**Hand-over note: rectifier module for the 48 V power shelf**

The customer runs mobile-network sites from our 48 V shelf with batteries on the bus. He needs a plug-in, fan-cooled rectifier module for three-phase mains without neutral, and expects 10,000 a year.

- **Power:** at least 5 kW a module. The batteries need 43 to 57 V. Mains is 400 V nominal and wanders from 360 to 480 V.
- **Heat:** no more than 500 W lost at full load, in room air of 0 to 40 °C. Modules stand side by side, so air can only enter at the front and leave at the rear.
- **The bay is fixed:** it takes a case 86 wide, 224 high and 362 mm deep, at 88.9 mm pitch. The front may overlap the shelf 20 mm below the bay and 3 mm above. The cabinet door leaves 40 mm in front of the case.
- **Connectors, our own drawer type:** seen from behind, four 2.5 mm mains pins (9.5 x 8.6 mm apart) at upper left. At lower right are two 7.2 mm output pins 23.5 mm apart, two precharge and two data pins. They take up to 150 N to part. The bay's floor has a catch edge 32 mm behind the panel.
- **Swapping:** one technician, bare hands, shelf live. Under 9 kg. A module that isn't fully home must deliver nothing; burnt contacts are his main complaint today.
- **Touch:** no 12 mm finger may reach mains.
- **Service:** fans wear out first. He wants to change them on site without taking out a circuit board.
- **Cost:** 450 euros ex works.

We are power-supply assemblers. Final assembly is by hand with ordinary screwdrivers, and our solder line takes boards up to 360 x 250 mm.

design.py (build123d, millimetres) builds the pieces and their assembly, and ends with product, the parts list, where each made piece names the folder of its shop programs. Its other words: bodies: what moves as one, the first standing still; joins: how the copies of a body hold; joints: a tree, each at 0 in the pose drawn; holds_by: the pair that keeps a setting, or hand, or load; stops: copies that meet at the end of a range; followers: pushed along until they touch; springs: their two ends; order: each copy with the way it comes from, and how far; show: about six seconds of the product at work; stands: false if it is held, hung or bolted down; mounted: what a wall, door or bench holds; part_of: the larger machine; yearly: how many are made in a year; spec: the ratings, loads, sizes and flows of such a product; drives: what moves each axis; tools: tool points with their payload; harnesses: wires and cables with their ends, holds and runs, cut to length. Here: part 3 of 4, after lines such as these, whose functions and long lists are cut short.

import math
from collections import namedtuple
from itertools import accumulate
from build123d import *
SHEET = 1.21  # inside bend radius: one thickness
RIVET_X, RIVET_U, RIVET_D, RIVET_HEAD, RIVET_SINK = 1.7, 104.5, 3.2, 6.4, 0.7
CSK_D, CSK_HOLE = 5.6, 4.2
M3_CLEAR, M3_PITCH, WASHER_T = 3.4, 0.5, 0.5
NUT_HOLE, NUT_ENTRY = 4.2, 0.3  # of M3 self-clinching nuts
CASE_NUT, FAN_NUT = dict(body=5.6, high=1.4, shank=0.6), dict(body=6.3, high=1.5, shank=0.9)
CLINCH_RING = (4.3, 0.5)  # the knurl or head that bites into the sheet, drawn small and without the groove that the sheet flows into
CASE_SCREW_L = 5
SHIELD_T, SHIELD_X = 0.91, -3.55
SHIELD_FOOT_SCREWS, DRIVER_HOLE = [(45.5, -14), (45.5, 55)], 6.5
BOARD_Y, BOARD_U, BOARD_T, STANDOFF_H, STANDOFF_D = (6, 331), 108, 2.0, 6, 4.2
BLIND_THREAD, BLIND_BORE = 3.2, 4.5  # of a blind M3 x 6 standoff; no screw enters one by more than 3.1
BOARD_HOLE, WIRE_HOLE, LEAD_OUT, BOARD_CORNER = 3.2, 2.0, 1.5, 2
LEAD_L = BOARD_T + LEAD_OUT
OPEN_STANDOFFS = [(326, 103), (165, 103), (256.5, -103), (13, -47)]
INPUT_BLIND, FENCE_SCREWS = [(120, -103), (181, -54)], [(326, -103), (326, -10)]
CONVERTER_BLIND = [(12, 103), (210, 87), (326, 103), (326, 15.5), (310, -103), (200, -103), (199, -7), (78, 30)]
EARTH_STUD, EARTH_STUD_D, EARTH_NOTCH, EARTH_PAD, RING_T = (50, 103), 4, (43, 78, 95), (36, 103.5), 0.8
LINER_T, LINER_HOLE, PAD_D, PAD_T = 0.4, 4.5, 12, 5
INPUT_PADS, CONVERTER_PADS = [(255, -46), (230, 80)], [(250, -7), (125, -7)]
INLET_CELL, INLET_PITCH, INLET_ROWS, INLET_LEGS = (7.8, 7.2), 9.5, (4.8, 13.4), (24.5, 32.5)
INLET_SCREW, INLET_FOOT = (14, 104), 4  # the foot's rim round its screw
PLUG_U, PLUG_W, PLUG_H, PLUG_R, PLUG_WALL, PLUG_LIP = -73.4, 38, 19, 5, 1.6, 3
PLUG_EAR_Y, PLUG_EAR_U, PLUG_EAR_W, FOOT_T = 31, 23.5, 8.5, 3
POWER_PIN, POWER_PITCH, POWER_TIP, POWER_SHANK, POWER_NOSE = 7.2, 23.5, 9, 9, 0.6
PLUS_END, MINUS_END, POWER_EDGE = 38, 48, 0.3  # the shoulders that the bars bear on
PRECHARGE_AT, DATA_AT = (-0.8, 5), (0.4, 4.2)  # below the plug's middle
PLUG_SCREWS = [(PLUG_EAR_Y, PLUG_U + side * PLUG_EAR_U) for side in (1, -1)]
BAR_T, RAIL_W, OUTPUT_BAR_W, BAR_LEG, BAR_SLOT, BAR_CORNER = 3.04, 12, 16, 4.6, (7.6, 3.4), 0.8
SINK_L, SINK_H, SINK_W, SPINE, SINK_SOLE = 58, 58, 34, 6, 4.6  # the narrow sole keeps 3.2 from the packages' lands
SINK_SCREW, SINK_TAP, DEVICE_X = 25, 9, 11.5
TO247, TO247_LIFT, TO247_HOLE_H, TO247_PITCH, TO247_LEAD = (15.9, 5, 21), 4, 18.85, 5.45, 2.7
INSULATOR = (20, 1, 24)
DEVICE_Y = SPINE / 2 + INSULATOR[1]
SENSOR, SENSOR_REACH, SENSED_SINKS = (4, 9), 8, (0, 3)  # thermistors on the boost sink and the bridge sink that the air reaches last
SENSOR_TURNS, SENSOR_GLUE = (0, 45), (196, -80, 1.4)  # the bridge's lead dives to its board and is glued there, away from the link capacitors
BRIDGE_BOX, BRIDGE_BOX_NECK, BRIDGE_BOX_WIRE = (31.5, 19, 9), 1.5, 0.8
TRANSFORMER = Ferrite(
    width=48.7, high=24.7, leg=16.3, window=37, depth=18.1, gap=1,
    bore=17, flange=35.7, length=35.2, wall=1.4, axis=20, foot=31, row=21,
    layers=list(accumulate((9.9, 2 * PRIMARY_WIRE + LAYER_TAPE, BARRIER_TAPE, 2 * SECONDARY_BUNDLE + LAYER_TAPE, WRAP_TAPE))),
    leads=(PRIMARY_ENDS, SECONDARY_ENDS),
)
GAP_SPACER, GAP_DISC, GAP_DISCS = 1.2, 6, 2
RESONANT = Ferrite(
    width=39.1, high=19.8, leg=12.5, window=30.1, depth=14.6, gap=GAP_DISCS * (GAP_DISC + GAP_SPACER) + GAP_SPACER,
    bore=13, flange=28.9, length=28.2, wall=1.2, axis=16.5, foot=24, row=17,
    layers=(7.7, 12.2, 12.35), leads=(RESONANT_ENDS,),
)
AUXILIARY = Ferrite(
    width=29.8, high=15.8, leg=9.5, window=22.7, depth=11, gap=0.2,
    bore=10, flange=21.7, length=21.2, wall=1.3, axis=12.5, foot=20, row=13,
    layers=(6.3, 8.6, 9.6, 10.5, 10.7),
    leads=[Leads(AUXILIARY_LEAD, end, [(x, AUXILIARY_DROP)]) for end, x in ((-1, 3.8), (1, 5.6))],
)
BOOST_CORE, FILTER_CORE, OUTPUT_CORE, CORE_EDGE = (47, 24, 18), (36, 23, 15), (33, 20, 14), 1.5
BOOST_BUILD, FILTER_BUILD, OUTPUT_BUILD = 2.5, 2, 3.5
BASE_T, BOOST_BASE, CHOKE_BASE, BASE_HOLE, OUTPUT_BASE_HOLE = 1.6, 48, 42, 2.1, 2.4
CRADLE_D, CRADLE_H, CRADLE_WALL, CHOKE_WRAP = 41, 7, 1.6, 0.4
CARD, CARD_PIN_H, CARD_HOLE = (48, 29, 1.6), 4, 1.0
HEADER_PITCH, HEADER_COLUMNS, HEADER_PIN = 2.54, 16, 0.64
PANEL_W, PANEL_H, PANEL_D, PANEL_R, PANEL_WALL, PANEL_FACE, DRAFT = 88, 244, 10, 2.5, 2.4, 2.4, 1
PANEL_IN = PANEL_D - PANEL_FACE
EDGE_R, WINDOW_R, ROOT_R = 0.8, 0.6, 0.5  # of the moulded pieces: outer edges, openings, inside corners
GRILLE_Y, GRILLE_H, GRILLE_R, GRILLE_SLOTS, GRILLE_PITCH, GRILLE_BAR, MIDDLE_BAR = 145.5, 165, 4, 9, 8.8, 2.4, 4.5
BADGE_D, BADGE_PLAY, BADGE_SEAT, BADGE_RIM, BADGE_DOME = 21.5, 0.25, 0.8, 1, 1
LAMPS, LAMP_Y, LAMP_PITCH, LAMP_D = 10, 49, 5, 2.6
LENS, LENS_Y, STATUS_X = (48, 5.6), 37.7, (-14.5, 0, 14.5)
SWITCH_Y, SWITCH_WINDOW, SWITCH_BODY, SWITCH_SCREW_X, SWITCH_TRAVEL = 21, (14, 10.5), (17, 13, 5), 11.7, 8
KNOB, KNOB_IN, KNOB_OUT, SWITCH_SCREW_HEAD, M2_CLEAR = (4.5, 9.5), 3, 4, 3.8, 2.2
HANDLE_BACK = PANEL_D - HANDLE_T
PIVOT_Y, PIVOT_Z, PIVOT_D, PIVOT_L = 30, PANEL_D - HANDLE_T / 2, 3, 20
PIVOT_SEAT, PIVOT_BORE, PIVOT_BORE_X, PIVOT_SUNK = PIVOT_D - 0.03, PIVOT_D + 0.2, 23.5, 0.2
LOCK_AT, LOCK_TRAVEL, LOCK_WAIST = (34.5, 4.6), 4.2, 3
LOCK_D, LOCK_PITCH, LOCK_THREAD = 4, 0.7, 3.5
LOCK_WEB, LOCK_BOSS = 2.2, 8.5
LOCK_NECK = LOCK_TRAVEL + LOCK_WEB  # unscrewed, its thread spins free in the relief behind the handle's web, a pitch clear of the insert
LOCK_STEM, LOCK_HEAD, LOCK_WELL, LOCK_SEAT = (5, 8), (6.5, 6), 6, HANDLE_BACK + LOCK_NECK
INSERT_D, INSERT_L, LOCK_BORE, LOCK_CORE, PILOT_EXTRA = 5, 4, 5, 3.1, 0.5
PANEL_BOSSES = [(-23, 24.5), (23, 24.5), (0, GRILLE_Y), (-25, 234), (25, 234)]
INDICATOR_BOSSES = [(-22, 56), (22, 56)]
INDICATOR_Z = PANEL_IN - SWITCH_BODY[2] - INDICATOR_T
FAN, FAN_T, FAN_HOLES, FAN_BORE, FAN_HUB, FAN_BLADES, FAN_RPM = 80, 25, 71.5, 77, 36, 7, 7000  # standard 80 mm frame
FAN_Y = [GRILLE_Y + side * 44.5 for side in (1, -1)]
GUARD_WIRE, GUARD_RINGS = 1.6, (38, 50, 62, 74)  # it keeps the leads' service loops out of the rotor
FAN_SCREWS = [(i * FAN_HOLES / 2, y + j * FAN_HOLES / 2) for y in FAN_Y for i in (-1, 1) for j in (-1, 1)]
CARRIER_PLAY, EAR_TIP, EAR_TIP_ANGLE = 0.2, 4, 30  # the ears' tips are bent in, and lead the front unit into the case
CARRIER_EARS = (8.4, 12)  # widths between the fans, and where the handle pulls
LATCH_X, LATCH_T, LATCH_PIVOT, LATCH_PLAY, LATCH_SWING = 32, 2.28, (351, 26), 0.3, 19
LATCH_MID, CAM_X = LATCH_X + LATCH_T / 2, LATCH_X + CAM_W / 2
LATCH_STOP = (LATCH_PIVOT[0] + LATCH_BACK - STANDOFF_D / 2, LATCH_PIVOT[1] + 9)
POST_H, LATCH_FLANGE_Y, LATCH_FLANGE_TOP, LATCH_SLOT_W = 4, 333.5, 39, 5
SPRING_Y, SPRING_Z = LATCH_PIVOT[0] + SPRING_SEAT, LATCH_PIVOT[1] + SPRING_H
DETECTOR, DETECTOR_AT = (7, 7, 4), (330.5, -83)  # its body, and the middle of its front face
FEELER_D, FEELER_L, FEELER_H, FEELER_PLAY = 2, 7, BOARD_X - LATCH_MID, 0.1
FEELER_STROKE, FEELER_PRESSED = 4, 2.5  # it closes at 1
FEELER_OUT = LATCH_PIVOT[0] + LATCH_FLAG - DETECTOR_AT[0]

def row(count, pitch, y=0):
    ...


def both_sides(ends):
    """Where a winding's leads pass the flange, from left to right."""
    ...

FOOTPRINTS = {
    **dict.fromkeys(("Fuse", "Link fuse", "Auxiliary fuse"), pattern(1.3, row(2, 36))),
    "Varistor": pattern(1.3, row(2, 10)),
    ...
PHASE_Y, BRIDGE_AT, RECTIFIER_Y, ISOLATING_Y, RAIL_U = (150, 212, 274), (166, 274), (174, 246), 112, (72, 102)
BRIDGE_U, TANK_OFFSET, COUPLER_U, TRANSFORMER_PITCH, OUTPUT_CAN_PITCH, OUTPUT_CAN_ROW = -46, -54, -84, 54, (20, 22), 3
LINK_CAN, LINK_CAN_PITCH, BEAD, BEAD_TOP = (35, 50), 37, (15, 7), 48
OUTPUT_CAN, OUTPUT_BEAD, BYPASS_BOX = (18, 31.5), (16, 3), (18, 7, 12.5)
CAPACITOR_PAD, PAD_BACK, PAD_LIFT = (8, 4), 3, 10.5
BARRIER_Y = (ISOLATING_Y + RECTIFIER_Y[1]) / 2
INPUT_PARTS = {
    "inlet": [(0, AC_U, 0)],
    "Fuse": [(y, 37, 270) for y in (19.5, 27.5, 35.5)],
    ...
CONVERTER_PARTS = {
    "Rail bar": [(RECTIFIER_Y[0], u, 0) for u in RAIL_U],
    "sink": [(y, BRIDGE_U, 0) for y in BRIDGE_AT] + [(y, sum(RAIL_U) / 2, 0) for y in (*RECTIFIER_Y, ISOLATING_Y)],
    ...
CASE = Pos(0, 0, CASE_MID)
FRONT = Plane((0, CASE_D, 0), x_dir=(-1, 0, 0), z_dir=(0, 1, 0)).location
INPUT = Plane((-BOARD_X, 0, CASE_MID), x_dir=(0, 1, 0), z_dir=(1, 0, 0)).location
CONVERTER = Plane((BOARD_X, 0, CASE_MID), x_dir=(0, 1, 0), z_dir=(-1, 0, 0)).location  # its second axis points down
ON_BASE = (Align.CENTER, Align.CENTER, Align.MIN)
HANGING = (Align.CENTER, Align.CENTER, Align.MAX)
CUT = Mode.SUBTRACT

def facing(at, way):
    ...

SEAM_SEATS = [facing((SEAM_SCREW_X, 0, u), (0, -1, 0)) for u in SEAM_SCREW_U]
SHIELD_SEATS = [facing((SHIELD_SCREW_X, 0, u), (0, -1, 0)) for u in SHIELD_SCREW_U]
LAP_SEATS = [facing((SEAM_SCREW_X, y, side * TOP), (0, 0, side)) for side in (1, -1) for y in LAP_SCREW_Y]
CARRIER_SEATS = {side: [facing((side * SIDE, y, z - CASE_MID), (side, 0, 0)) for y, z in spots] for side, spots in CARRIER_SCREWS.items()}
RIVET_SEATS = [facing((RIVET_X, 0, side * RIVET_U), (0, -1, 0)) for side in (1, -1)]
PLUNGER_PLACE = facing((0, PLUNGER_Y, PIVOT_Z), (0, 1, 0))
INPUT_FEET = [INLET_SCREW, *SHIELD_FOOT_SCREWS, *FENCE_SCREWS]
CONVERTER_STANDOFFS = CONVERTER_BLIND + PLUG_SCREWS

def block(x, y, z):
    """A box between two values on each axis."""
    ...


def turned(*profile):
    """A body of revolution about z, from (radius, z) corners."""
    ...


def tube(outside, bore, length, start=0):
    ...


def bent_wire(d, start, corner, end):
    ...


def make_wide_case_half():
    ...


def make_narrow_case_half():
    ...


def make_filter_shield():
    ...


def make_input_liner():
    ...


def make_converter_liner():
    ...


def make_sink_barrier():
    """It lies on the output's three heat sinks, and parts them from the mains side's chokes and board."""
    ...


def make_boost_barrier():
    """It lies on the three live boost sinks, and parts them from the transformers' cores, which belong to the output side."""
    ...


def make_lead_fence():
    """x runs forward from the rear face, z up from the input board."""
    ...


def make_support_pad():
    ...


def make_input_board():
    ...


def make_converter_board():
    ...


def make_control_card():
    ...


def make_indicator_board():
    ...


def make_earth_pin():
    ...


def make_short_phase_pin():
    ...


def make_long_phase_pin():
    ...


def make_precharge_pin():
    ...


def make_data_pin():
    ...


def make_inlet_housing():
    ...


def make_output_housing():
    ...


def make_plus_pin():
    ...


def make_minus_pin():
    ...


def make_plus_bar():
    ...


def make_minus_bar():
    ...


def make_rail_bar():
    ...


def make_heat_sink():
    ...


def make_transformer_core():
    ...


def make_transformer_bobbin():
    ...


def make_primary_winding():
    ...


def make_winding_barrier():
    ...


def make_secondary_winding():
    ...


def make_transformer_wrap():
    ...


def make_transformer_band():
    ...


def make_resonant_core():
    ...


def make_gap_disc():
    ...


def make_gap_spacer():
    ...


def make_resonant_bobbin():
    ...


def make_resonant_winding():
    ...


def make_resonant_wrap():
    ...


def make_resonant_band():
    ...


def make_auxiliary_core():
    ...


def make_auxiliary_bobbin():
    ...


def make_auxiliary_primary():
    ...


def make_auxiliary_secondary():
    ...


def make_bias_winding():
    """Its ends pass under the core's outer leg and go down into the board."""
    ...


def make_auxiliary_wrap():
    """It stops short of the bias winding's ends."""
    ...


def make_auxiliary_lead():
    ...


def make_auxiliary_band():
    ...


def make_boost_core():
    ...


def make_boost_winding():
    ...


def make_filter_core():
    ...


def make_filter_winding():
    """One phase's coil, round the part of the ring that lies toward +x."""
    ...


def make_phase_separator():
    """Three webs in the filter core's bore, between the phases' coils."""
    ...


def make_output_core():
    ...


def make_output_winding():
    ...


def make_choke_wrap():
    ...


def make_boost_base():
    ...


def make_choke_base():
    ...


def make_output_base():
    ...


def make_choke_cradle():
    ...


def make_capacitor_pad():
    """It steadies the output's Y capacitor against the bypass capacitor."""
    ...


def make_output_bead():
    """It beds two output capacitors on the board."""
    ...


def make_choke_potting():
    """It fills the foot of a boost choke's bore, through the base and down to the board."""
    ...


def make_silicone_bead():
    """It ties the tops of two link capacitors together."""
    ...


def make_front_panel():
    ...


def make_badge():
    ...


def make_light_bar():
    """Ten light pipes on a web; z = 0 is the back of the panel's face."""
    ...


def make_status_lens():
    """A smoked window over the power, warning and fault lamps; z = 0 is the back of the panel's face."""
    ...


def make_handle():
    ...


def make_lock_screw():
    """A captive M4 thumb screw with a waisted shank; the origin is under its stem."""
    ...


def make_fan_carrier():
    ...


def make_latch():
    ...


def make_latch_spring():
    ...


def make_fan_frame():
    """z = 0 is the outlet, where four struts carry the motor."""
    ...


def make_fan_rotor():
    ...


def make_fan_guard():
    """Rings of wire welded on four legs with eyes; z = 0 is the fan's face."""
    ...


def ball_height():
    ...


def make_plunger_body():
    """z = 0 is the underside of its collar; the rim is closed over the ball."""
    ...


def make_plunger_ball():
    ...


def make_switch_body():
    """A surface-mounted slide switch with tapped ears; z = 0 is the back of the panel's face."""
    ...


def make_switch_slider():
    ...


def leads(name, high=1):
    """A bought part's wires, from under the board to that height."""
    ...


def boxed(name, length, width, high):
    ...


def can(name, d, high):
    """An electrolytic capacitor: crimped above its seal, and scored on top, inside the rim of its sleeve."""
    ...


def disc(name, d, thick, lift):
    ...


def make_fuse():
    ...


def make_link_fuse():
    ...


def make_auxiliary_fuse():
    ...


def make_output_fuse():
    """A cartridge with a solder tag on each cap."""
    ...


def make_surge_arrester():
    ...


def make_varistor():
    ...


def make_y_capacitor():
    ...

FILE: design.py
def make_x_capacitor():
    return boxed("X capacitor", 26.5, 15, 24)


def make_resonant_capacitor():
    return boxed("Resonant capacitor", 26.5, 8.5, 17)


def make_bridge_capacitor():
    """It lies on its side, with its leads bent down."""
    middle = BRIDGE_BOX[2] / 2
    with BuildPart() as part:
        with Locations((0, BRIDGE_BOX_NECK)):
            Box(*BRIDGE_BOX, align=(Align.CENTER, Align.MIN, Align.MIN))
        fillet(part.edges().filter_by(Axis.Y), EDGE_R)
        for _, (x, y) in FOOTPRINTS["Bridge capacitor"]:
            add(bent_wire(BRIDGE_BOX_WIRE, (x, BRIDGE_BOX_NECK, middle), (x, y, middle), (x, y, -LEAD_L)))
    return part.part


def make_film_capacitor():
    return boxed("Film capacitor", 41.5, 10, 28)


def make_bypass_capacitor():
    return boxed("Bypass capacitor", *BYPASS_BOX)


def make_relay():
    return boxed("Relay", 29, 12.7, 15.7)


def make_mains_relay():
    """It latches, and parts one phase from all that follows the fuses."""
    return make_relay()


def make_inrush_resistor():
    return disc("Inrush resistor", 16, 7, 3)


def make_latch_switch():
    """x = 0 is its front face."""
    with BuildPart() as body:
        Box(*DETECTOR, align=(Align.MAX, Align.CENTER, Align.MIN))
        add(leads("latch switch"))
        with Locations(facing((0, 0, FEELER_H), (1, 0, 0))):
            Hole((FEELER_D + FEELER_PLAY) / 2, FEELER_L - FEELER_OUT + FEELER_STROKE - FEELER_PRESSED)
    return body.part


def make_latch_feeler():
    """The latch switch's plunger; z = 0 is its tip."""
    with BuildPart() as feeler:
        Cylinder(FEELER_D / 2, FEELER_L, align=HANGING)
        fillet(feeler.edges().sort_by(Axis.Z)[-1], FEELER_D / 3)
    return feeler.part


def make_sink_sensor():
    """A thermistor potted in the barrel of a flag lug, which takes the place of a washer."""
    with BuildPart() as sensor:
        with BuildSketch():
            Circle(7 / 2)
            Rectangle(SENSOR_REACH, SENSOR[0] - 1, align=(Align.MIN, Align.CENTER))
            Circle(3.2 / 2, mode=CUT)
        extrude(amount=WASHER_T)
        with Locations((SENSOR_REACH, 0)):
            Cylinder(SENSOR[0] / 2, SENSOR[1], align=ON_BASE)
    return sensor.part


def make_link_capacitor():
    return can("Link capacitor", *LINK_CAN)


def make_output_capacitor():
    return can("Output capacitor", *OUTPUT_CAN)


def wound(name, length, width, high):
    """A small transformer: pin base, flanged bobbin with its taped coil, and ferrite core."""
    foot, wall = high / 5, 0.8
    flange = (high - foot) / 2
    with BuildPart() as part:
        add(boxed(name, length, width, foot))
        with Locations((0, 0, foot + flange)):
            Box(length, width, high / 3)
            Box(2 * flange, 0.7 * width, 2 * flange)
            Box(2 * flange, 0.7 * width - 2 * wall, 2 * flange, mode=CUT)
            Cylinder(flange - wall / 2, 0.7 * width, rotation=(90, 0, 0))
    return part.part


def make_gate_transformer():
    return wound("Gate transformer", 18, 18, 12)


def make_current_transformer():
    return wound("Current transformer", 12, 18, 12)


def make_card_header():
    half, reach = HEADER_PIN / 2, HEADER_PITCH / 2 + CARD[2] + LEAD_OUT
    with BuildPart() as strip:
        with Locations((0, HEADER_PITCH / 2)):
            Box(HEADER_COLUMNS * HEADER_PITCH, 2 * HEADER_PITCH, HEADER_PITCH, align=ON_BASE)
        for y in (0, HEADER_PITCH):
            with Locations(row(HEADER_COLUMNS, HEADER_PITCH)):
                add(block((-half, half), (y - half, y + half), (-LEAD_L, CARD_PIN_H + y)))
                add(block((-half, half), (-reach, y + half), (CARD_PIN_H + y - half, CARD_PIN_H + y + half)))
    return strip.part


def power_package(count):
    """TO-247 with two or three leads, its back on y = 0. Notches beside the hole bare its tab."""
    width, thick, high = TO247
    tab, notch, lead, shoulder = 2, 4.5, (1.2, 0.6), 2
    with BuildPart() as package:
        add(block((-width / 2, width / 2), (0, thick), (TO247_LIFT, TO247_LIFT + high)))
        chamfer(package.edges().group_by(Axis.Y)[-1], 0.5)
        with Locations([facing((x, tab, z), (0, 1, 0)) for x, z in row(2, width, TO247_HOLE_H)]):
            Cylinder(notch / 2, thick, align=ON_BASE, mode=CUT)
        with Locations([(x, y, TO247_LIFT) for x, y in row(count, 2 * TO247_PITCH / (count - 1), TO247_LEAD)]):
            Box(*lead, LEAD_L + TO247_LIFT, align=HANGING)
            Box(shoulder, lead[1], TO247_LIFT - 0.5, align=HANGING)
        with Locations(facing((0, 0, TO247_HOLE_H), (0, 1, 0))):
            Hole(3.6 / 2)
    return package.part


def make_power_semiconductor():
    return power_package(3)


def make_boost_diode():
    return power_package(2)


def make_insulating_pad():
    """Its thickness includes the thermal paste on both faces."""
    width, thick, high = INSULATOR
    with BuildPart() as pad:
        with Locations((0, -thick / 2, TO247_LIFT + TO247[2] / 2)):
            Box(width, thick, high)
        with Locations(facing((0, 0, TO247_HOLE_H), (0, 1, 0))):
            Hole(3.2 / 2)
    return pad.part


# ======== Standard fasteners


def cross_recess(span, top):
    with BuildPart() as recess:
        with BuildSketch(Plane.XZ, Plane.YZ):
            Polygon((-span / 2, top), (-span / 7, top - span / 2), (span / 7, top - span / 2), (span / 2, top), align=None)
        extrude(amount=span / 8, both=True)
    return recess.part


def make_pan_screw(d, length):
    across, high = {2.2: (4.2, 1.8), 2.9: (5.5, 2.4), 3: (5.6, 2.4)}[d]
    with BuildPart() as screw:
        Cylinder(across / 2, high, align=ON_BASE)
        fillet(screw.edges().sort_by(Axis.Z)[-1], high / 2)
        Cylinder(d / 2, length, align=HANGING)
        add(cross_recess(d, high), mode=CUT)
    return screw.part


def make_countersunk_screw(d, length, head):
    """With the undercut head that thin sheet takes; the origin is the middle of its top."""
    under = 0.85 * (head - d) / 2
    with BuildPart() as screw:
        add(turned((0, 0), (0, -length), (d / 2, -length), (d / 2, -under), (head / 2 - under, -under), (head / 2, 0)))
        add(cross_recess(d, 0), mode=CUT)
    return screw.part


def make_blind_rivet():
    """As set: the bulb lies behind two sheets."""
    head, r, grip, low = RIVET_HEAD / 2, RIVET_D / 2, 2 * SHEET, 0.2
    seat = head + low - RIVET_SINK
    return turned((0.9, -0.5), (0.9, -grip - 2.4), (r, -grip - 2.4), (r + 0.7, -grip - 0.8), (r + 0.7, -grip), (r, -grip), (r, -RIVET_SINK),
                  (seat, -RIVET_SINK), (head, -low), (2.1, -low), (1.8, -0.5))


def make_standoff(high, floor=0):
    with BuildPart() as standoff:
        Cylinder(STANDOFF_D / 2, high, align=ON_BASE)
        Cylinder(CLINCH_RING[0] / 2, CLINCH_RING[1], align=ON_BASE)
        with Locations((0, 0, floor)):
            Cylinder(3 / 2, high, align=ON_BASE, mode=CUT)
    return standoff.part


def make_clinch_nut(body, high, shank):
    """The shoulder is z = 0; the shank points down into the sheet, toward the screw."""
    with BuildPart() as nut:
        Cylinder(body / 2, high, align=ON_BASE)
        Cylinder(NUT_HOLE / 2, shank, align=HANGING)
        Cylinder(CLINCH_RING[0] / 2, CLINCH_RING[1], align=HANGING)
        with Locations(facing((0, 0, -shank), (0, 0, -1))):
            CounterSinkHole(3 / 2, 3 / 2 + NUT_ENTRY, counter_sink_angle=90)
    return nut.part


def make_dowel(d, length):
    with BuildPart() as pin:
        Cylinder(d / 2, length, align=ON_BASE)
        chamfer(pin.edges().sort_by(Axis.Z)[-1], d / 10)
    return pin.part


def make_nut(d):
    flats, high = {3: (5.5, 2.4), 4: (7, 3.2)}[d]
    with BuildPart() as nut:
        with BuildSketch():
            RegularPolygon(flats / 2, 6, major_radius=False)
            Circle(d / 2, mode=CUT)
        extrude(amount=high)
    return nut.part


# ======== Where the copies stand

UPRIGHT = Rot(90, 0, 0)
HALF_TURN = Rot(0, 0, 180)
TURNED_OVER = Rot(180, 0, 0)


def on_input(spots, lift=0):
    return [INPUT * Pos(y, u, lift) for y, u in spots]


def on_converter(spots, lift=0):
    return [CONVERTER * Pos(y, -u, lift) for y, u in spots]


def seats(name):
    """The places of one kind of part, those on the input board first."""
    return [frame * Pos(y, up * u) * Rot(0, 0, turn) for frame, up, parts in ((INPUT, 1, INPUT_PARTS), (CONVERTER, -1, CONVERTER_PARTS)) for y, u, turn in parts.get(name, [])]


def within(frames, *places):
    return [frame * place for frame in frames for place in places]


def ring_seats(name, core, build, lift=0):
    return within(seats(name), Pos(0, 0, BASE_T + lift + build + core[2] / 2))


def coil_seats(name, unit):
    return within(seats(name), Pos(0, 0, unit.axis) * UPRIGHT)


def from_behind(spots, z):
    return [FRONT * Pos(x, y, z) * TURNED_OVER for x, y in spots]


def copies(piece, places):
    return [place * piece for place in places]


INLET, PLUG = seats("inlet")[0], CONVERTER * Pos(0, -PLUG_U)
POLES = [PLUG * facing((0, side * POWER_PITCH / 2, PLUG_H / 2), (1, 0, 0)) for side in (-1, 1)]
SINKS = seats("sink")
DEVICES = [turn * Pos(side * DEVICE_X, DEVICE_Y) for turn in (Rot(), HALF_TURN) for side in (-1, 1)]
CLAMP_FACES = [[facing((x, way * (DEVICE_Y + TO247[1]), TO247_HOLE_H), (0, way, 0)) for x in (-DEVICE_X, DEVICE_X)] for way in (-1, 1)]
NUT_FACES = [(k, n) for k in range(len(SINKS)) for n in range(1 if k in SENSED_SINKS else 2)]  # those with a plain washer
SENSORS = [SINKS[k] * Pos(CLAMP_FACES[1][1].position) * Rot(-90, 0, 0) * Rot(0, 0, turn) for k, turn in zip(SENSED_SINKS, SENSOR_TURNS)]
TRANSFORMERS = coil_seats("transformer", TRANSFORMER)
RESONANT_CHOKES = coil_seats("resonant choke", RESONANT)
FLYBACK = coil_seats("auxiliary transformer", AUXILIARY)[0]
TOWARD_END = {-1: Rot(0, 180, 0), 1: Rot()}
CORE_HALVES = list(TOWARD_END.values())
GAP_STEPS = [Pos(0, 0, k * (GAP_DISC + GAP_SPACER) - RESONANT.gap / 2) for k in range(GAP_DISCS + 1)]
FLYBACK_LEADS = [FLYBACK * Pos(x, 0) * TOWARD_END[ends.end] for ends in AUXILIARY.leads for x, _ in both_sides(ends)]
BOOST_RINGS = ring_seats("boost choke", BOOST_CORE, BOOST_BUILD)
FILTER_RINGS = ring_seats("filter choke", FILTER_CORE, FILTER_BUILD)
OUTPUT_RINGS = ring_seats("output choke", OUTPUT_CORE, OUTPUT_BUILD, CRADLE_H)
WALL_LIFT = -BOARD_T - STANDOFF_H

EARTH = on_input([EARTH_STUD], WALL_LIFT)[0]
FANS = [FRONT * Pos(0, y, -SHEET - FAN_T) for y in FAN_Y]
POSTS = [facing((LATCH_X - LATCH_PLAY - SHEET, y, z), (1, 0, 0)) for y, z in (LATCH_PIVOT, LATCH_STOP)]
CASE_SCREWS = within([CASE], *SHIELD_SEATS, *SEAM_SEATS, *LAP_SEATS, *CARRIER_SEATS[-1], *CARRIER_SEATS[1])
NUT_DEPTHS = len(SHIELD_SEATS) * [SHIELD_T] + len(SEAM_SEATS + LAP_SEATS) * [SHEET] + 2 * len(CARRIER_EARS) * [CARRIER_PLAY + SHEET]
CASE_NUTS = [seat * Pos(0, 0, -SHEET - depth) * TURNED_OVER for seat, depth in zip(CASE_SCREWS, NUT_DEPTHS)]
DETENT = FRONT * PLUNGER_PLACE
FEELER = seats("latch switch")[0] * facing((FEELER_OUT, 0, FEELER_H), (1, 0, 0))

if __name__ == "__main__":
    semiconductor = make_power_semiconductor()
    assembly = Compound(children=[
        CASE * make_wide_case_half(),  # Wide case half-1
        CASE * make_narrow_case_half(),  # Narrow case half-1
        CASE * make_filter_shield(),  # Filter shield-1
        *copies(make_blind_rivet(), within([CASE], *RIVET_SEATS)),  # Blind rivet
        *copies(make_countersunk_screw(3, CASE_SCREW_L, CSK_D), CASE_SCREWS),  # Case screw
        *copies(make_clinch_nut(**CASE_NUT), CASE_NUTS),  # Clinch nut
        *copies(make_standoff(STANDOFF_H), on_input(OPEN_STANDOFFS, WALL_LIFT)),  # Standoff
        *copies(make_standoff(STANDOFF_H, STANDOFF_H - BLIND_BORE), on_input(INPUT_BLIND + INPUT_FEET, WALL_LIFT) + on_converter(CONVERTER_STANDOFFS, WALL_LIFT)),  # Blind standoff
        *copies(make_pan_screw(3, 5), on_input(OPEN_STANDOFFS + INPUT_BLIND) + on_converter(CONVERTER_BLIND)),  # Board screw
        *copies(make_pan_screw(3, 8), on_input([INLET_SCREW, *FENCE_SCREWS], FOOT_T) + on_converter(PLUG_SCREWS, FOOT_T)),  # Foot screw
        *copies(make_pan_screw(3, 6), on_input(SHIELD_FOOT_SCREWS, SHIELD_T)),  # Shield screw
        EARTH * make_dowel(EARTH_STUD_D, 10),  # Earth stud-1
        EARTH * Pos(0, 0, SHEET + RING_T + WASHER_T) * make_nut(4),  # Earth nut-1
        EARTH * Pos(0, 0, SHEET + RING_T) * tube(9, 4.3, WASHER_T),  # Terminal washer-1
        INPUT * Pos(0, 0, WALL_LIFT + SHEET) * make_input_liner(),  # Input liner-1
        CONVERTER * Pos(0, 0, WALL_LIFT + SHEET) * make_converter_liner(),  # Converter liner-1
        *copies(make_support_pad(), within(on_input(INPUT_PADS) + on_converter(CONVERTER_PADS), Pos(0, 0, WALL_LIFT + SHEET + LINER_T))),  # Support pad
        INPUT * Pos(0, 0, -BOARD_T) * make_input_board(),  # Input board-1
        CONVERTER * Pos(0, 0, -BOARD_T) * make_converter_board(),  # Converter board-1
        *copies(make_control_card(), within(seats("card"), Pos(0, -HEADER_PITCH / 2) * UPRIGHT)),  # Control card
        *copies(make_card_header(), seats("card")),  # Card header
        INLET * make_inlet_housing(),  # Inlet housing-1
        INLET * Pos(0, INLET_PITCH / 2) * make_earth_pin(),  # Earth pin-1
        INLET * Pos(0, -INLET_PITCH / 2) * make_short_phase_pin(),  # Short phase pin-1
        *copies(make_long_phase_pin(), [INLET * Pos(0, side * INLET_PITCH / 2) for side in (1, -1)]),  # Long phase pin
        PLUG * make_output_housing(),  # Output housing-1
        POLES[0] * make_plus_pin(),  # Plus pin-1
        POLES[1] * make_minus_pin(),  # Minus pin-1
        *copies(make_precharge_pin(), [PLUG * Pos(0, at) for at in PRECHARGE_AT]),  # Precharge pin
        *copies(make_data_pin(), [PLUG * Pos(0, at) for at in DATA_AT]),  # Data pin
        PLUG * Plane.YZ.offset(PLUS_END).location * make_plus_bar(),  # Plus bar-1
        PLUG * Plane.YZ.offset(MINUS_END).location * make_minus_bar(),  # Minus bar-1
        *copies(make_rail_bar(), within(seats("Rail bar"), Pos(0, BAR_T / 2) * UPRIGHT)),  # Rail bar
        *copies(make_heat_sink(), SINKS),  # Heat sink
        *copies(make_pan_screw(3, 8), within(SINKS, *[facing((x, 0, -BOARD_T), (0, 0, -1)) for x in (-SINK_SCREW, SINK_SCREW)])),  # Sink screw
        on_converter([(BARRIER_Y, sum(RAIL_U) / 2)], SINK_H)[0] * make_sink_barrier(),  # Sink barrier-1
        SINKS[1] * Pos(0, 0, SINK_H) * make_boost_barrier(),  # Boost barrier-1
        INPUT * make_lead_fence(),  # Lead fence-1
        *copies(make_insulating_pad(), within(SINKS, *DEVICES)),  # Insulating pad
        *copies(semiconductor, within(SINKS[:3], *DEVICES[2:])),  # Boost transistor
        *copies(make_boost_diode(), within(SINKS[:3], *DEVICES[:2])),  # Boost diode
        *copies(semiconductor, within(SINKS[3:5], *DEVICES)),  # Bridge transistor
        *copies(semiconductor, within(SINKS[5:], *DEVICES)),  # Output transistor
        *copies(tube(7, 3.2, WASHER_T), within(SINKS, *CLAMP_FACES[0])),  # Clamp washer
        *copies(make_pan_screw(3, 22), within(within(SINKS, *CLAMP_FACES[0]), Pos(0, 0, WASHER_T))),  # Clamp screw
        *copies(tube(7, 3.2, WASHER_T), [SINKS[k] * CLAMP_FACES[1][n] for k, n in NUT_FACES]),  # Nut washer
        *copies(make_sink_sensor(), SENSORS),  # Sink sensor
        *copies(make_nut(3), within(within(SINKS, *CLAMP_FACES[1]), Pos(0, 0, WASHER_T))),  # Clamp nut
        *copies(make_transformer_bobbin(), TRANSFORMERS),  # Transformer bobbin
        *copies(make_primary_winding(), TRANSFORMERS),  # Primary winding
        *copies(make_winding_barrier(), TRANSFORMERS),  # Winding barrier
        *copies(make_secondary_winding(), TRANSFORMERS),  # Secondary winding
        *copies(make_transformer_wrap(), TRANSFORMERS),  # Transformer wrap
        *copies(make_transformer_core(), within(TRANSFORMERS, *CORE_HALVES)),  # Transformer core
        *copies(make_transformer_band(), TRANSFORMERS),  # Transformer band
        *copies(make_resonant_bobbin(), RESONANT_CHOKES),  # Resonant bobbin
        *copies(make_resonant_winding(), RESONANT_CHOKES),  # Resonant winding
        *copies(make_resonant_wrap(), RESONANT_CHOKES),  # Resonant wrap
        *copies(make_resonant_core(), within(RESONANT_CHOKES, *CORE_HALVES)),  # Resonant core
        *copies(make_gap_spacer(), within(RESONANT_CHOKES, *GAP_STEPS)),  # Gap spacer
        *copies(make_gap_disc(), within(RESONANT_CHOKES, *within(GAP_STEPS[:-1], Pos(0, 0, GAP_SPACER)))),  # Gap disc
        *copies(make_resonant_band(), RESONANT_CHOKES),  # Resonant band
        FLYBACK * make_auxiliary_bobbin(),  # Auxiliary bobbin-1
        FLYBACK * make_auxiliary_primary(),  # Auxiliary primary-1
        FLYBACK * make_auxiliary_secondary(),  # Auxiliary secondary-1
        FLYBACK * make_bias_winding(),  # Bias winding-1
        FLYBACK * make_auxiliary_wrap(),  # Auxiliary wrap-1
        *copies(make_auxiliary_lead(), FLYBACK_LEADS),  # Auxiliary lead
        *copies(make_auxiliary_core(), within([FLYBACK], *CORE_HALVES)),  # Auxiliary core
        FLYBACK * make_auxiliary_band(),  # Auxiliary band-1
        *copies(make_boost_core(), BOOST_RINGS),  # Boost core
        *copies(make_boost_winding(), BOOST_RINGS),  # Boost winding
        *copies(make_boost_base(), seats("boost choke")),  # Boost base
        *copies(make_filter_core(), FILTER_RINGS),  # Filter core
        *copies(make_filter_winding(), within(FILTER_RINGS, *PolarLocations(0, 3))),  # Filter winding
        *copies(make_phase_separator(), FILTER_RINGS),  # Phase separator
        OUTPUT_RINGS[0] * make_output_core(),  # Output core-1
        OUTPUT_RINGS[0] * make_output_winding(),  # Output winding-1
        OUTPUT_RINGS[0] * make_choke_wrap(),  # Choke wrap-1
        seats("output choke")[0] * Pos(0, 0, BASE_T) * make_choke_cradle(),  # Choke cradle-1
        *copies(make_choke_base(), seats("filter choke")),  # Choke base
        seats("output choke")[0] * make_output_base(),  # Output base-1
        *copies(make_fuse(), seats("Fuse")),  # Fuse
        *copies(make_link_fuse(), seats("Link fuse")),  # Link fuse
        *copies(make_auxiliary_fuse(), seats("Auxiliary fuse")),  # Auxiliary fuse
        *copies(make_varistor(), seats("Varistor")),  # Varistor
        *copies(make_surge_arrester(), seats("Surge arrester")),  # Surge arrester
        *copies(make_x_capacitor(), seats("X capacitor")),  # X capacitor
        *copies(make_y_capacitor(), seats("Y capacitor")),  # Y capacitor
        *copies(make_mains_relay(), seats("Mains relay")),  # Mains relay
        *copies(make_relay(), seats("Relay")),  # Relay
        *copies(make_inrush_resistor(), seats("Inrush resistor")),  # Inrush resistor
        *copies(make_link_capacitor(), seats("Link capacitor")),  # Link capacitor
        *copies(make_silicone_bead(), within(seats("Link capacitor")[1:], Pos(0, LINK_CAN_PITCH / 2, BEAD_TOP))),  # Silicone bead
        *copies(make_output_bead(), within(seats("Output capacitor")[OUTPUT_CAN_ROW:], Pos(0, OUTPUT_CAN_PITCH[1] / 2))),  # Output bead
        *copies(make_choke_potting(), seats("boost choke")),  # Choke potting
        seats("Bypass capacitor")[0] * Pos(-PAD_BACK, -BYPASS_BOX[1] / 2, PAD_LIFT) * UPRIGHT * make_capacitor_pad(),  # Capacitor pad-1
        *copies(make_bridge_capacitor(), seats("Bridge capacitor")),  # Bridge capacitor
        *copies(make_resonant_capacitor(), seats("Resonant capacitor")),  # Resonant capacitor
        *copies(make_output_capacitor(), seats("Output capacitor")),  # Output capacitor
        *copies(make_film_capacitor(), seats("Film capacitor")),  # Film capacitor
        *copies(make_bypass_capacitor(), seats("Bypass capacitor")),  # Bypass capacitor
        *copies(make_output_fuse(), seats("Output fuse")),  # Output fuse
        *copies(make_gate_transformer(), seats("Gate transformer")),  # Gate transformer
        *copies(make_current_transformer(), seats("Current transformer")),  # Current transformer
        FRONT * make_front_panel(),  # Front panel-1
        FRONT * Pos(0, GRILLE_Y, PANEL_D - BADGE_SEAT) * make_badge(),  # Badge-1
        FRONT * Pos(0, LAMP_Y, PANEL_IN) * make_light_bar(),  # Light bar-1
        FRONT * Pos(0, LENS_Y, PANEL_IN) * make_status_lens(),  # Status lens-1
        FRONT * Pos(0, 0, INDICATOR_Z) * make_indicator_board(),  # Indicator board-1
        *copies(make_pan_screw(2.2, 6.5), from_behind(INDICATOR_BOSSES, INDICATOR_Z)),  # Indicator screw
        FRONT * Pos(0, SWITCH_Y, PANEL_IN) * make_switch_body(),  # Switch body-1
        FRONT * Pos(SWITCH_TRAVEL / 2, SWITCH_Y, PANEL_IN) * make_switch_slider(),  # Switch slider-1
        *copies(make_countersunk_screw(2, 5, SWITCH_SCREW_HEAD), [FRONT * Pos(x, y, PANEL_D) for x, y in row(2, 2 * SWITCH_SCREW_X, SWITCH_Y)]),  # Switch screw
        FRONT * make_handle(),  # Handle-1
        *copies(make_dowel(PIVOT_D, PIVOT_L), [FRONT * facing((side * (PANEL_W / 2 - PIVOT_SUNK), PIVOT_Y, PIVOT_Z), (-side, 0, 0)) for side in (1, -1)]),  # Handle pin
        DETENT * make_plunger_body(),  # Plunger body-1
        DETENT * Pos(0, 0, ball_height()) * make_plunger_ball(),  # Plunger ball-1
        FRONT * Pos(*LOCK_AT, LOCK_SEAT + LOCK_TRAVEL) * make_lock_screw(),  # Lock screw-1
        FRONT * Pos(*LOCK_AT, HANDLE_BACK) * tube(INSERT_D, LOCK_D, INSERT_L, -INSERT_L),  # Lock insert-1
        FRONT * make_fan_carrier(),  # Fan carrier-1
        *copies(make_pan_screw(2.9, 8), from_behind(PANEL_BOSSES, -SHEET)),  # Panel screw
        *copies(make_fan_frame(), FANS),  # Fan frame
        *copies(make_fan_rotor(), FANS),  # Fan rotor
        *copies(make_clinch_nut(**FAN_NUT), within([FRONT], *map(Pos, FAN_SCREWS))),  # Fan nut
        *copies(make_fan_guard(), within(FANS, TURNED_OVER)),  # Fan guard
        *copies(make_pan_screw(3, 30), from_behind(FAN_SCREWS, -SHEET - FAN_T - GUARD_WIRE)),  # Fan screw
        *copies(make_standoff(POST_H), POSTS),  # Latch post
        Pos(LATCH_X, *LATCH_PIVOT) * Plane.YZ.location * make_latch(),  # Latch-1
        POSTS[0] * Pos(0, 0, POST_H) * tube(7, 3.2, WASHER_T),  # Latch washer-1
        POSTS[0] * Pos(0, 0, POST_H + WASHER_T) * make_pan_screw(3, 4),  # Latch screw-1
        facing((LATCH_MID, SPRING_Y, SPRING_Z), (0, 1, 0)) * make_latch_spring(),  # Latch spring-1
        seats("latch switch")[0] * make_latch_switch(),  # Latch switch-1
        FEELER * make_latch_feeler(),  # Latch feeler-1
    ])


# ======== The product


def made(name, material, finish, **more):
    return {name: {"folder": name.lower().replace(" ", "_"), "material": material, "finish": finish, **more}}


def bought(name, what, material, finish, grams, **more):
    return {name: {"bought": what, "material": material, "finish": finish, "grams": grams, **more}}


def thread(male, d, pitch, start, end, at=(0, 0)):
    return [{"male": male, "d": d, "pitch": pitch, "from": [*at, start], "to": [*at, end]}]


GALVANISED, CONNECTOR_PLASTIC, GREY = "galvanised steel DX51D", "PBT-GF30 V0", "#8f8f8c"
PLUG_PLASTIC = "PPS-GF40"  # V0 by nature; it melts at 280 C and holds the power pins while their bars are soldered at 250 C
FERRITE, YELLOW_TAPE, SILICONE = "ceramic ferrite MnZn", ("insulation winding", "#c9c23a plastic"), ("silicone", "white rubber")
FAN_UNIT = "fan 80 x 80 x 25, 12 V 7 W brushless motor, 7000 rpm, 115 m3/h, two ball bearings, PWM and tachometer"
SWITCH_UNIT = "slide switch 30 V 0.3 A, two positions with detent, tapped ears"
PLUNGER_UNIT = "press-fit ball plunger 4 x 5, ball 3, stroke 0.8, spring 3 to 7 N"
DETECTOR_UNIT = "detector switch 30 V 0.1 A, normally open, gold contacts, side plunger with return spring 0.35 N, stroke 4, closes at 1"
PIECES = {
    **made("Wide case half", GALVANISED, "zinc steel"),
    **made("Narrow case half", GALVANISED, "zinc steel"),
    **made("Filter shield", GALVANISED, "zinc steel"),
    **made("Fan carrier", "structural steel S355", "blackened steel"),  # zinc, passivated black
    **made("Input liner", "polyester film", "black plastic"),
    **made("Converter liner", "polyester film", "black plastic"),
    **made("Sink barrier", "polyester film", "black plastic"),
    **made("Boost barrier", "polyester film", "black plastic"),
    **made("Lead fence", CONNECTOR_PLASTIC, "black plastic"),
    **made("Support pad", "rubber EPDM", "black rubber"),
    **made("Front panel", "PC-ABS V0", f"{GREY} plastic"),
    **made("Badge", "ABS", "chrome"),
    **made("Light bar", "PC", "#2b302b plastic"),
    **made("Status lens", "PC", "#4a4a4a plastic"),
    **made("Handle", "zinc", f"{GREY} paint", threads=thread(False, LOCK_D, LOCK_PITCH, LOCK_SEAT, LOCK_SEAT - LOCK_WEB, LOCK_AT)),
    **made("Lock screw", "bolt steel 23MnB4", "nickel", threads=thread(True, LOCK_D, LOCK_PITCH, -LOCK_NECK, -LOCK_NECK - LOCK_THREAD)),
    **made("Latch", "structural steel S355", "zinc steel"),
    **made("Latch spring", "stainless steel 304", "stainless steel"),
    **made("Input board", "FR4", "#24502c plastic"),
    **made("Converter board", "FR4", "#24502c plastic"),
    **made("Control card", "FR4", "#24502c plastic"),
    **made("Indicator board", "FR4", "#24502c plastic"),
    **made("Inlet housing", CONNECTOR_PLASTIC, "black plastic"),
    **made("Earth pin", "brass C260", "silver"),
    **made("Short phase pin", "brass C260", "silver"),
    **made("Long phase pin", "brass C260", "silver"),
    **made("Output housing", PLUG_PLASTIC, "black plastic"),
    **made("Plus pin", "copper ETP", "silver"),
    **made("Minus pin", "copper ETP", "silver"),
    **made("Precharge pin", "brass C260", "gold"),
    **made("Data pin", "brass C260", "gold"),
    **made("Plus bar", "copper ETP", "tin"),
    **made("Minus bar", "copper ETP", "tin"),
    **made("Rail bar", "copper ETP", "tin"),
    **made("Heat sink", "aluminium 6063-T6", "aluminium"),
    **made("Transformer bobbin", "bakelite", "black plastic"),
    **made("Primary winding", "copper winding", "copper"),
    **made("Winding barrier", *YELLOW_TAPE),
    **made("Secondary winding", "copper winding", "copper"),
    **made("Transformer wrap", *YELLOW_TAPE),
    **made("Transformer core", FERRITE, "ferrite"),
    **made("Transformer band", *YELLOW_TAPE),
    **made("Resonant bobbin", "bakelite", "black plastic"),
    **made("Resonant winding", "copper winding", "copper"),
    **made("Resonant wrap", *YELLOW_TAPE),
    **made("Resonant core", FERRITE, "ferrite"),
    **made("Gap disc", FERRITE, "ferrite"),
    **made("Gap spacer", "aramid paper", "#e6dfc4 plastic"),
    **made("Resonant band", *YELLOW_TAPE),
    **made("Auxiliary bobbin", "bakelite", "black plastic"),
    **made("Auxiliary primary", "copper winding", "copper"),
    **made("Auxiliary secondary", "copper winding", "copper"),
    **made("Bias winding", "copper winding", "copper"),
    **made("Auxiliary wrap", *YELLOW_TAPE),
    **made("Auxiliary lead", "copper ETP", "tin"),
    **made("Auxiliary core", FERRITE, "ferrite"),
    **made("Auxiliary band", *YELLOW_TAPE),
    **made("Boost core", "powder core iron", "black plastic"),  # iron-silicon-aluminium powder
    **made("Boost winding", "copper winding", "copper"),
    **made("Boost base", "G10 laminate", "#b5a56a plastic"),
    **made("Filter core", FERRITE, "black plastic"),
    **made("Filter winding", "copper winding", "#6e2a24 plastic"),
    **made("Phase separator", CONNECTOR_PLASTIC, "#e6dfc4 plastic"),
    **made("Output core", "powder core iron", "black plastic"),
    **made("Output winding", "copper winding", "copper"),
    **made("Choke wrap", *YELLOW_TAPE),
    **made("Choke cradle", CONNECTOR_PLASTIC, "black plastic"),
    **made("Choke base", "G10 laminate", "#b5a56a plastic"),
    **made("Output base", "G10 laminate", "#b5a56a plastic"),
    **made("Silicone bead", *SILICONE),
    **made("Output bead", *SILICONE),
    **made("Choke potting", *SILICONE),
    **made("Capacitor pad", "rubber EPDM", "white rubber"),
    **bought("Fan frame", FAN_UNIT, "PBT-GF30", "black plastic", 85),
    **bought("Fan rotor", FAN_UNIT, "PBT-GF30", "black plastic", 45),
    **bought("Fan guard", "wire guard for an 80 mm fan", "steel", "blackened steel", 14),
    **bought("Plunger body", PLUNGER_UNIT, "stainless steel", "stainless steel", 0.3),
    **bought("Plunger ball", PLUNGER_UNIT, "stainless steel", "stainless steel", 0.1),
    **bought("Switch body", SWITCH_UNIT, "PA6", "black plastic", 3, threads=[t for at in row(2, 2 * SWITCH_SCREW_X) for t in thread(False, 2, 0.4, 0, -2, at)]),
    **bought("Switch slider", SWITCH_UNIT, "PA6", f"{GREY} plastic", 0.5),
    **bought("Latch switch", DETECTOR_UNIT, "PA6", "black plastic", 0.4),
    **bought("Latch feeler", DETECTOR_UNIT, "PA6", "white plastic", 0.03),
    **bought("Boost transistor", "MOSFET 600 V 45 mOhm, TO-247, 8 W lost", "epoxy", "black plastic", 6),
    **bought("Boost diode", "SiC diode 1200 V 20 A, TO-247 with two leads, 8 W lost", "epoxy", "black plastic", 6),
    **bought("Bridge transistor", "MOSFET 600 V 70 mOhm, TO-247, 7 W lost", "epoxy", "black plastic", 6),
    **bought("Output transistor", "MOSFET 100 V 2 mOhm, TO-247, 7 W lost", "epoxy", "black plastic", 6),
    **bought("Insulating pad", "alumina thermal pad for TO-247, 20 x 24 x 1, thermal paste on both faces", "ceramic Al2O3", "white plastic", 1.8),
    **bought("Sink sensor", "NTC thermistor 10 kOhm in an M3 flag lug, with leads, reinforced insulation 4 kV", "brass", "tin", 1.2),
    **bought("Output fuse", "telecom power fuse 90 A 170 V DC 100 kA, solder tags", "ceramic", "white plastic", 11),
    **bought("Fuse", "sleeved ceramic fuse 16 A 500 V 10 kA, 6.3 x 32, soldered leads", "ceramic", "black plastic", 4),
    **bought("Link fuse", "sleeved ceramic fuse 16 A 500 V DC 20 kA, very fast, melts at 50 A2s, 6.3 x 32, soldered leads", "ceramic", "black plastic", 4),
    **bought("Auxiliary fuse", "sleeved ceramic fuse 0.5 A 1000 V DC 10 kA, fast, 6.3 x 32, soldered leads", "ceramic", "black plastic", 4),
    **bought("Varistor", "varistor 20 mm, 320 V", "ceramic", "#2f6b45 plastic", 6),
    **bought("Surge arrester", "gas discharge tube 8 mm, 1500 V 10 kA", "ceramic", "white plastic", 1.5),
    **bought("X capacitor", "film capacitor X1 1 uF 330 V, pitch 22.5", "PP", "#62676b plastic", 13),  # in star: 306 V each on mains of 530 V
    **bought("Y capacitor", "ceramic capacitor Y1 4.7 nF 500 V, pitch 10", "ceramic", "#1793d0 plastic", 1.5),
    **bought("Mains relay", "latching relay 16 A 440 V, one coil 12 V 0.4 W", "PBT-GF30", "black plastic", 14),  # 277 V across each when all three are open
    **bought("Relay", "relay 16 A 440 V, coil 12 V 0.4 W", "PBT-GF30", "black plastic", 14),
    **bought("Inrush resistor", "PTC inrush resistor 100 Ohm 560 V, 2.3 J/K, self-protecting from 130 C, disc 16 x 7", "ceramic", "#62676b plastic", 6),
    **bought("Link capacitor", "electrolytic capacitor 560 uF 450 V 105 C, snap-in 35 x 50", "aluminium", "black plastic", 68),
    **bought("Bridge capacitor", "DC link film capacitor 5 uF 500 V 105 C in a PBT box, 3.5 A of ripple, pitch 27.5, leads bent", "PBT-GF30", "#8c2a20 plastic", 7),
    **bought("Resonant capacitor", "film capacitor 47 nF 1250 V, pitch 22.5", "PP", "#8c2a20 plastic", 8),
    **bought("Output capacitor", "electrolytic capacitor 1500 uF 63 V 105 C, 3.3 A of ripple, 18 x 31.5", "aluminium", "#37307a plastic", 12),
    **bought("Film capacitor", "film capacitor 22 uF 100 V, pitch 37.5", "PET", "#62676b plastic", 16),
    **bought("Bypass capacitor", "film capacitor 0.47 uF 250 V, pitch 15", "PET", "#2272b0 plastic", 2.5),
    **bought("Gate transformer", "gate drive transformer 1 : 1 : 1, 1 mH, reinforced insulation 4 kV", "ferrite", "#c9c23a plastic", 5),
    **bought("Current transformer", "current transformer 1 : 200, 20 A, reinforced insulation 4 kV", "ferrite", "#c9c23a plastic", 4),
    **bought("Card header", "angled pin header, 2 x 16 ways at 2.54", "PA6", "black plastic", 2.6),
    **bought("Case screw", f"countersunk cross-recess screw M3 x {CASE_SCREW_L}, undercut head, locking patch", "steel", "nickel", 0.35, threads=thread(True, 3, M3_PITCH, -1.1, -CASE_SCREW_L)),
    **bought("Clinch nut", "self-clinching nut M3 for sheet from 0.65", "stainless steel", "stainless steel", 0.22, threads=thread(False, 3, M3_PITCH, CASE_NUT["shank"], -CASE_NUT["high"])),
    **bought("Switch screw", "countersunk cross-recess screw M2 x 5", "steel", "blackened steel", 0.15, threads=thread(True, 2, 0.4, -0.8, -5)),
    **bought("Blind rivet", "countersunk blind rivet 3.2 x 6", "steel", "zinc steel", 0.4, set=True),
    **bought("Blind standoff", "blind self-clinching standoff M3 x 6", "steel", "zinc steel", 0.4, threads=thread(False, 3, M3_PITCH, STANDOFF_H, STANDOFF_H - BLIND_THREAD)),
    **{name: {"bought": size, "finish": "blackened steel"} for name, size in {"Fan screw": "ISO7045 M3x30", "Fan nut": "CLINCH M3"}.items()},
    **{name: {"bought": size} for name, size in {  # board, foot, shield, sink, fan and latch screws are ordered with a locking patch
        "Standoff": "STANDOFF M3x6", "Latch post": "STANDOFF M3x4", "Earth stud": "STUD M4x10", "Lock insert": "INSERT M4x4",
        "Board screw": "ISO7045 M3x5", "Foot screw": "ISO7045 M3x8", "Sink screw": "ISO7045 M3x8", "Clamp screw": "ISO7045 M3x22",
        "Latch screw": "ISO7045 M3x4", "Shield screw": "ISO7045 M3x6",
        "Panel screw": "TAPPING 2.9x8", "Indicator screw": "TAPPING 2.2x6.5", "Handle pin": "ISO2338 3x20",
        "Earth nut": "ISO4032 M4", "Clamp nut": "ISO4032 M3",
        "Terminal washer": "DIN137 M4", "Clamp washer": "DIN137 M3", "Nut washer": "ISO7089 M3", "Latch washer": "ISO7089 M3",
    }.items()},
}

# ---- Joins and the order of assembly
RIGHT, LEFT, AHEAD, BEHIND, ABOVE, BELOW = [1, 0, 0], [-1, 0, 0], [0, 1, 0], [0, -1, 0], [0, 0, 1], [0, 0, -1]
JOINS = []


def names(piece, count, after=0):
    return [f"{piece}-{after + k + 1}" for k in range(count)]


def share(piece, count, k):
    """The copies that belong to the k-th of several like units."""
    return names(piece, count, k * count)


def way(frame, *direction):
    return [round(v, 6) for v in (frame * Pos(direction)).position - frame.position]


def point(frame, *at):
    return [round(v, 3) for v in (frame * Pos(at)).position]


def put(parts, source, travel=15, join=None, to=None):
    """One step of the order; the copies are joined as they go in."""
    JOINS.extend([part, to, join] for part in parts if join)
    return {"put": parts, "from": source, "travel": travel}


def wind(parts, on):
    JOINS.extend([part, on, "glue"] for part in parts)  # varnish, or a tape's own adhesive
    return {"put": parts, "in_place": "wound"}


def dispense(piece, partners):
    """Silicone; partners: what each copy of it bonds."""
    parts = names(piece, len(partners))
    JOINS.extend([part, other, "glue"] for part, others in zip(parts, partners) for other in others)
    return {"put": parts, "in_place": "poured"}


def sink_steps(k, seat):
    """The sink stands in a jig that is drilled like the board, and holds every lead in its place while the nuts are tightened."""
    sink = f"Heat sink-{k + 1}"
    devices = share("Boost diode", 2, k) + share("Boost transistor", 2, k) if k < 3 else share("Bridge transistor", 4, k - 3) if k < 5 else share("Output transistor", 4, k - 5)
    pads, near, far = share("Insulating pad", 4, k), way(seat, 0, 1, 0), way(seat, 0, -1, 0)
    washers = [f"Nut washer-{n}" for n, (owner, _) in enumerate(NUT_FACES, 1) if owner == k]
    washers += [f"Sink sensor-{n}" for n, owner in enumerate(SENSED_SINKS, 1) if owner == k]
    return devices, [
        {"put": [sink]}, put(pads[2:], far, 20), put(devices[2:], far, 20), put(share("Clamp washer", 2, k), far), put(share("Clamp screw", 2, k), far, 35),
        put(pads[:2], near, 20), put(devices[:2], near, 20), put(washers, near), put(share("Clamp nut", 2, k), near),
    ]


def core_steps(unit, k, seat, between=()):
    """The halves go into the bobbin from both ends, are glued to it and to each other, and are taped."""
    (first, second), former = share(f"{unit} core", 2, k), f"{unit} bobbin-{k + 1}"
    near, far = way(seat, 0, 1, 0), way(seat, 0, -1, 0)
    JOINS.append([first, second, "glue"])
    return [
        put([first], near, 30, "glue", former),
        *[put([part], far, 35, "glue", under) for part, under in zip(between, [first, *between])],
        put([second], far, 30, "glue", former),
        wind([f"{unit} band-{k + 1}"], first),
    ]


def layer_steps(k, *pieces):
    """The bobbin, then each winding or tape on the one before."""
    layers = [f"{piece}-{k + 1}" for piece in pieces]
    return [{"put": layers[:1]}, *[wind([layer], under) for under, layer in zip(layers, layers[1:])]]


def transformer_steps(k, seat):
    steps = layer_steps(k, "Transformer bobbin", "Primary winding", "Winding barrier", "Secondary winding", "Transformer wrap")
    return share("Primary winding", 1, k) + share("Secondary winding", 1, k), steps + core_steps("Transformer", k, seat)


def resonant_steps(k, seat):
    spacers, discs = share("Gap spacer", GAP_DISCS + 1, k), share("Gap disc", GAP_DISCS, k)
    stack = [part for pair in zip(spacers, discs) for part in pair] + spacers[-1:]
    steps = layer_steps(k, "Resonant bobbin", "Resonant winding", "Resonant wrap")
    return share("Resonant winding", 1, k), steps + core_steps("Resonant", k, seat, stack)


def auxiliary_steps(k, seat):
    coils = ("Auxiliary primary", "Auxiliary secondary", "Bias winding")
    former, *wound, wrap = layer_steps(k, "Auxiliary bobbin", *coils, "Auxiliary wrap")
    steps = [former]
    for n, (coil, ends) in enumerate(zip(coils, AUXILIARY.leads)):
        steps += [wound[n], put(share("Auxiliary lead", 2, n), way(seat, 0, -ends.end, 0), 15, "solder", f"{coil}-1")]
    return [*names("Auxiliary lead", len(FLYBACK_LEADS)), "Bias winding-1"], [*steps, wound[-1], wrap, *core_steps("Auxiliary", k, seat)]


def choke_steps(seat, core, coils, base):
    JOINS.extend([base, coil, "glue"] for coil in coils)
    return coils, [{"put": [core]}, wind(coils, core), put([base], way(seat, 0, 0, -1), 20)]


def boost_steps(k, seat):
    return choke_steps(seat, f"Boost core-{k + 1}", share("Boost winding", 1, k), f"Boost base-{k + 1}")

def filter_steps(k, seat):
    coils, steps = choke_steps(seat, f"Filter core-{k + 1}", share("Filter winding", 3, k), f"Choke base-{k + 1}")
    return coils, steps + [put(share("Phase separator", 1, k), way(seat, 0, 0, 1), 25, "glue", f"Choke base-{k + 1}")]


def output_choke_steps(k, seat):
    coils, steps = choke_steps(seat, "Output core-1", ["Output winding-1"], "Choke cradle-1")
    return coils, steps + [put(["Output base-1"], way(seat, 0, 0, -1), 15, "glue", "Choke cradle-1"), wind(["Choke wrap-1"], "Output winding-1")]


def card_steps(k, seat):
    strip = share("Card header", 1, k)
    return strip, [{"put": strip}, put(share("Control card", 1, k), way(seat, 0, -1, 0), 10, "solder", strip[0])]


def detector_steps(k, seat):
    return ["Latch switch-1"], [{"put": ["Latch switch-1", "Latch feeler-1"]}]


def moulded_over(housing, contacts):
    JOINS.extend([housing, contact, "overmould"] for contact in contacts)
    return [{"put": contacts}, put([housing], BEHIND, 40)]


def inlet_steps(k, seat):
    pins = ["Earth pin-1", "Short phase pin-1", *names("Long phase pin", 2)]
    return pins, moulded_over("Inlet housing-1", pins)
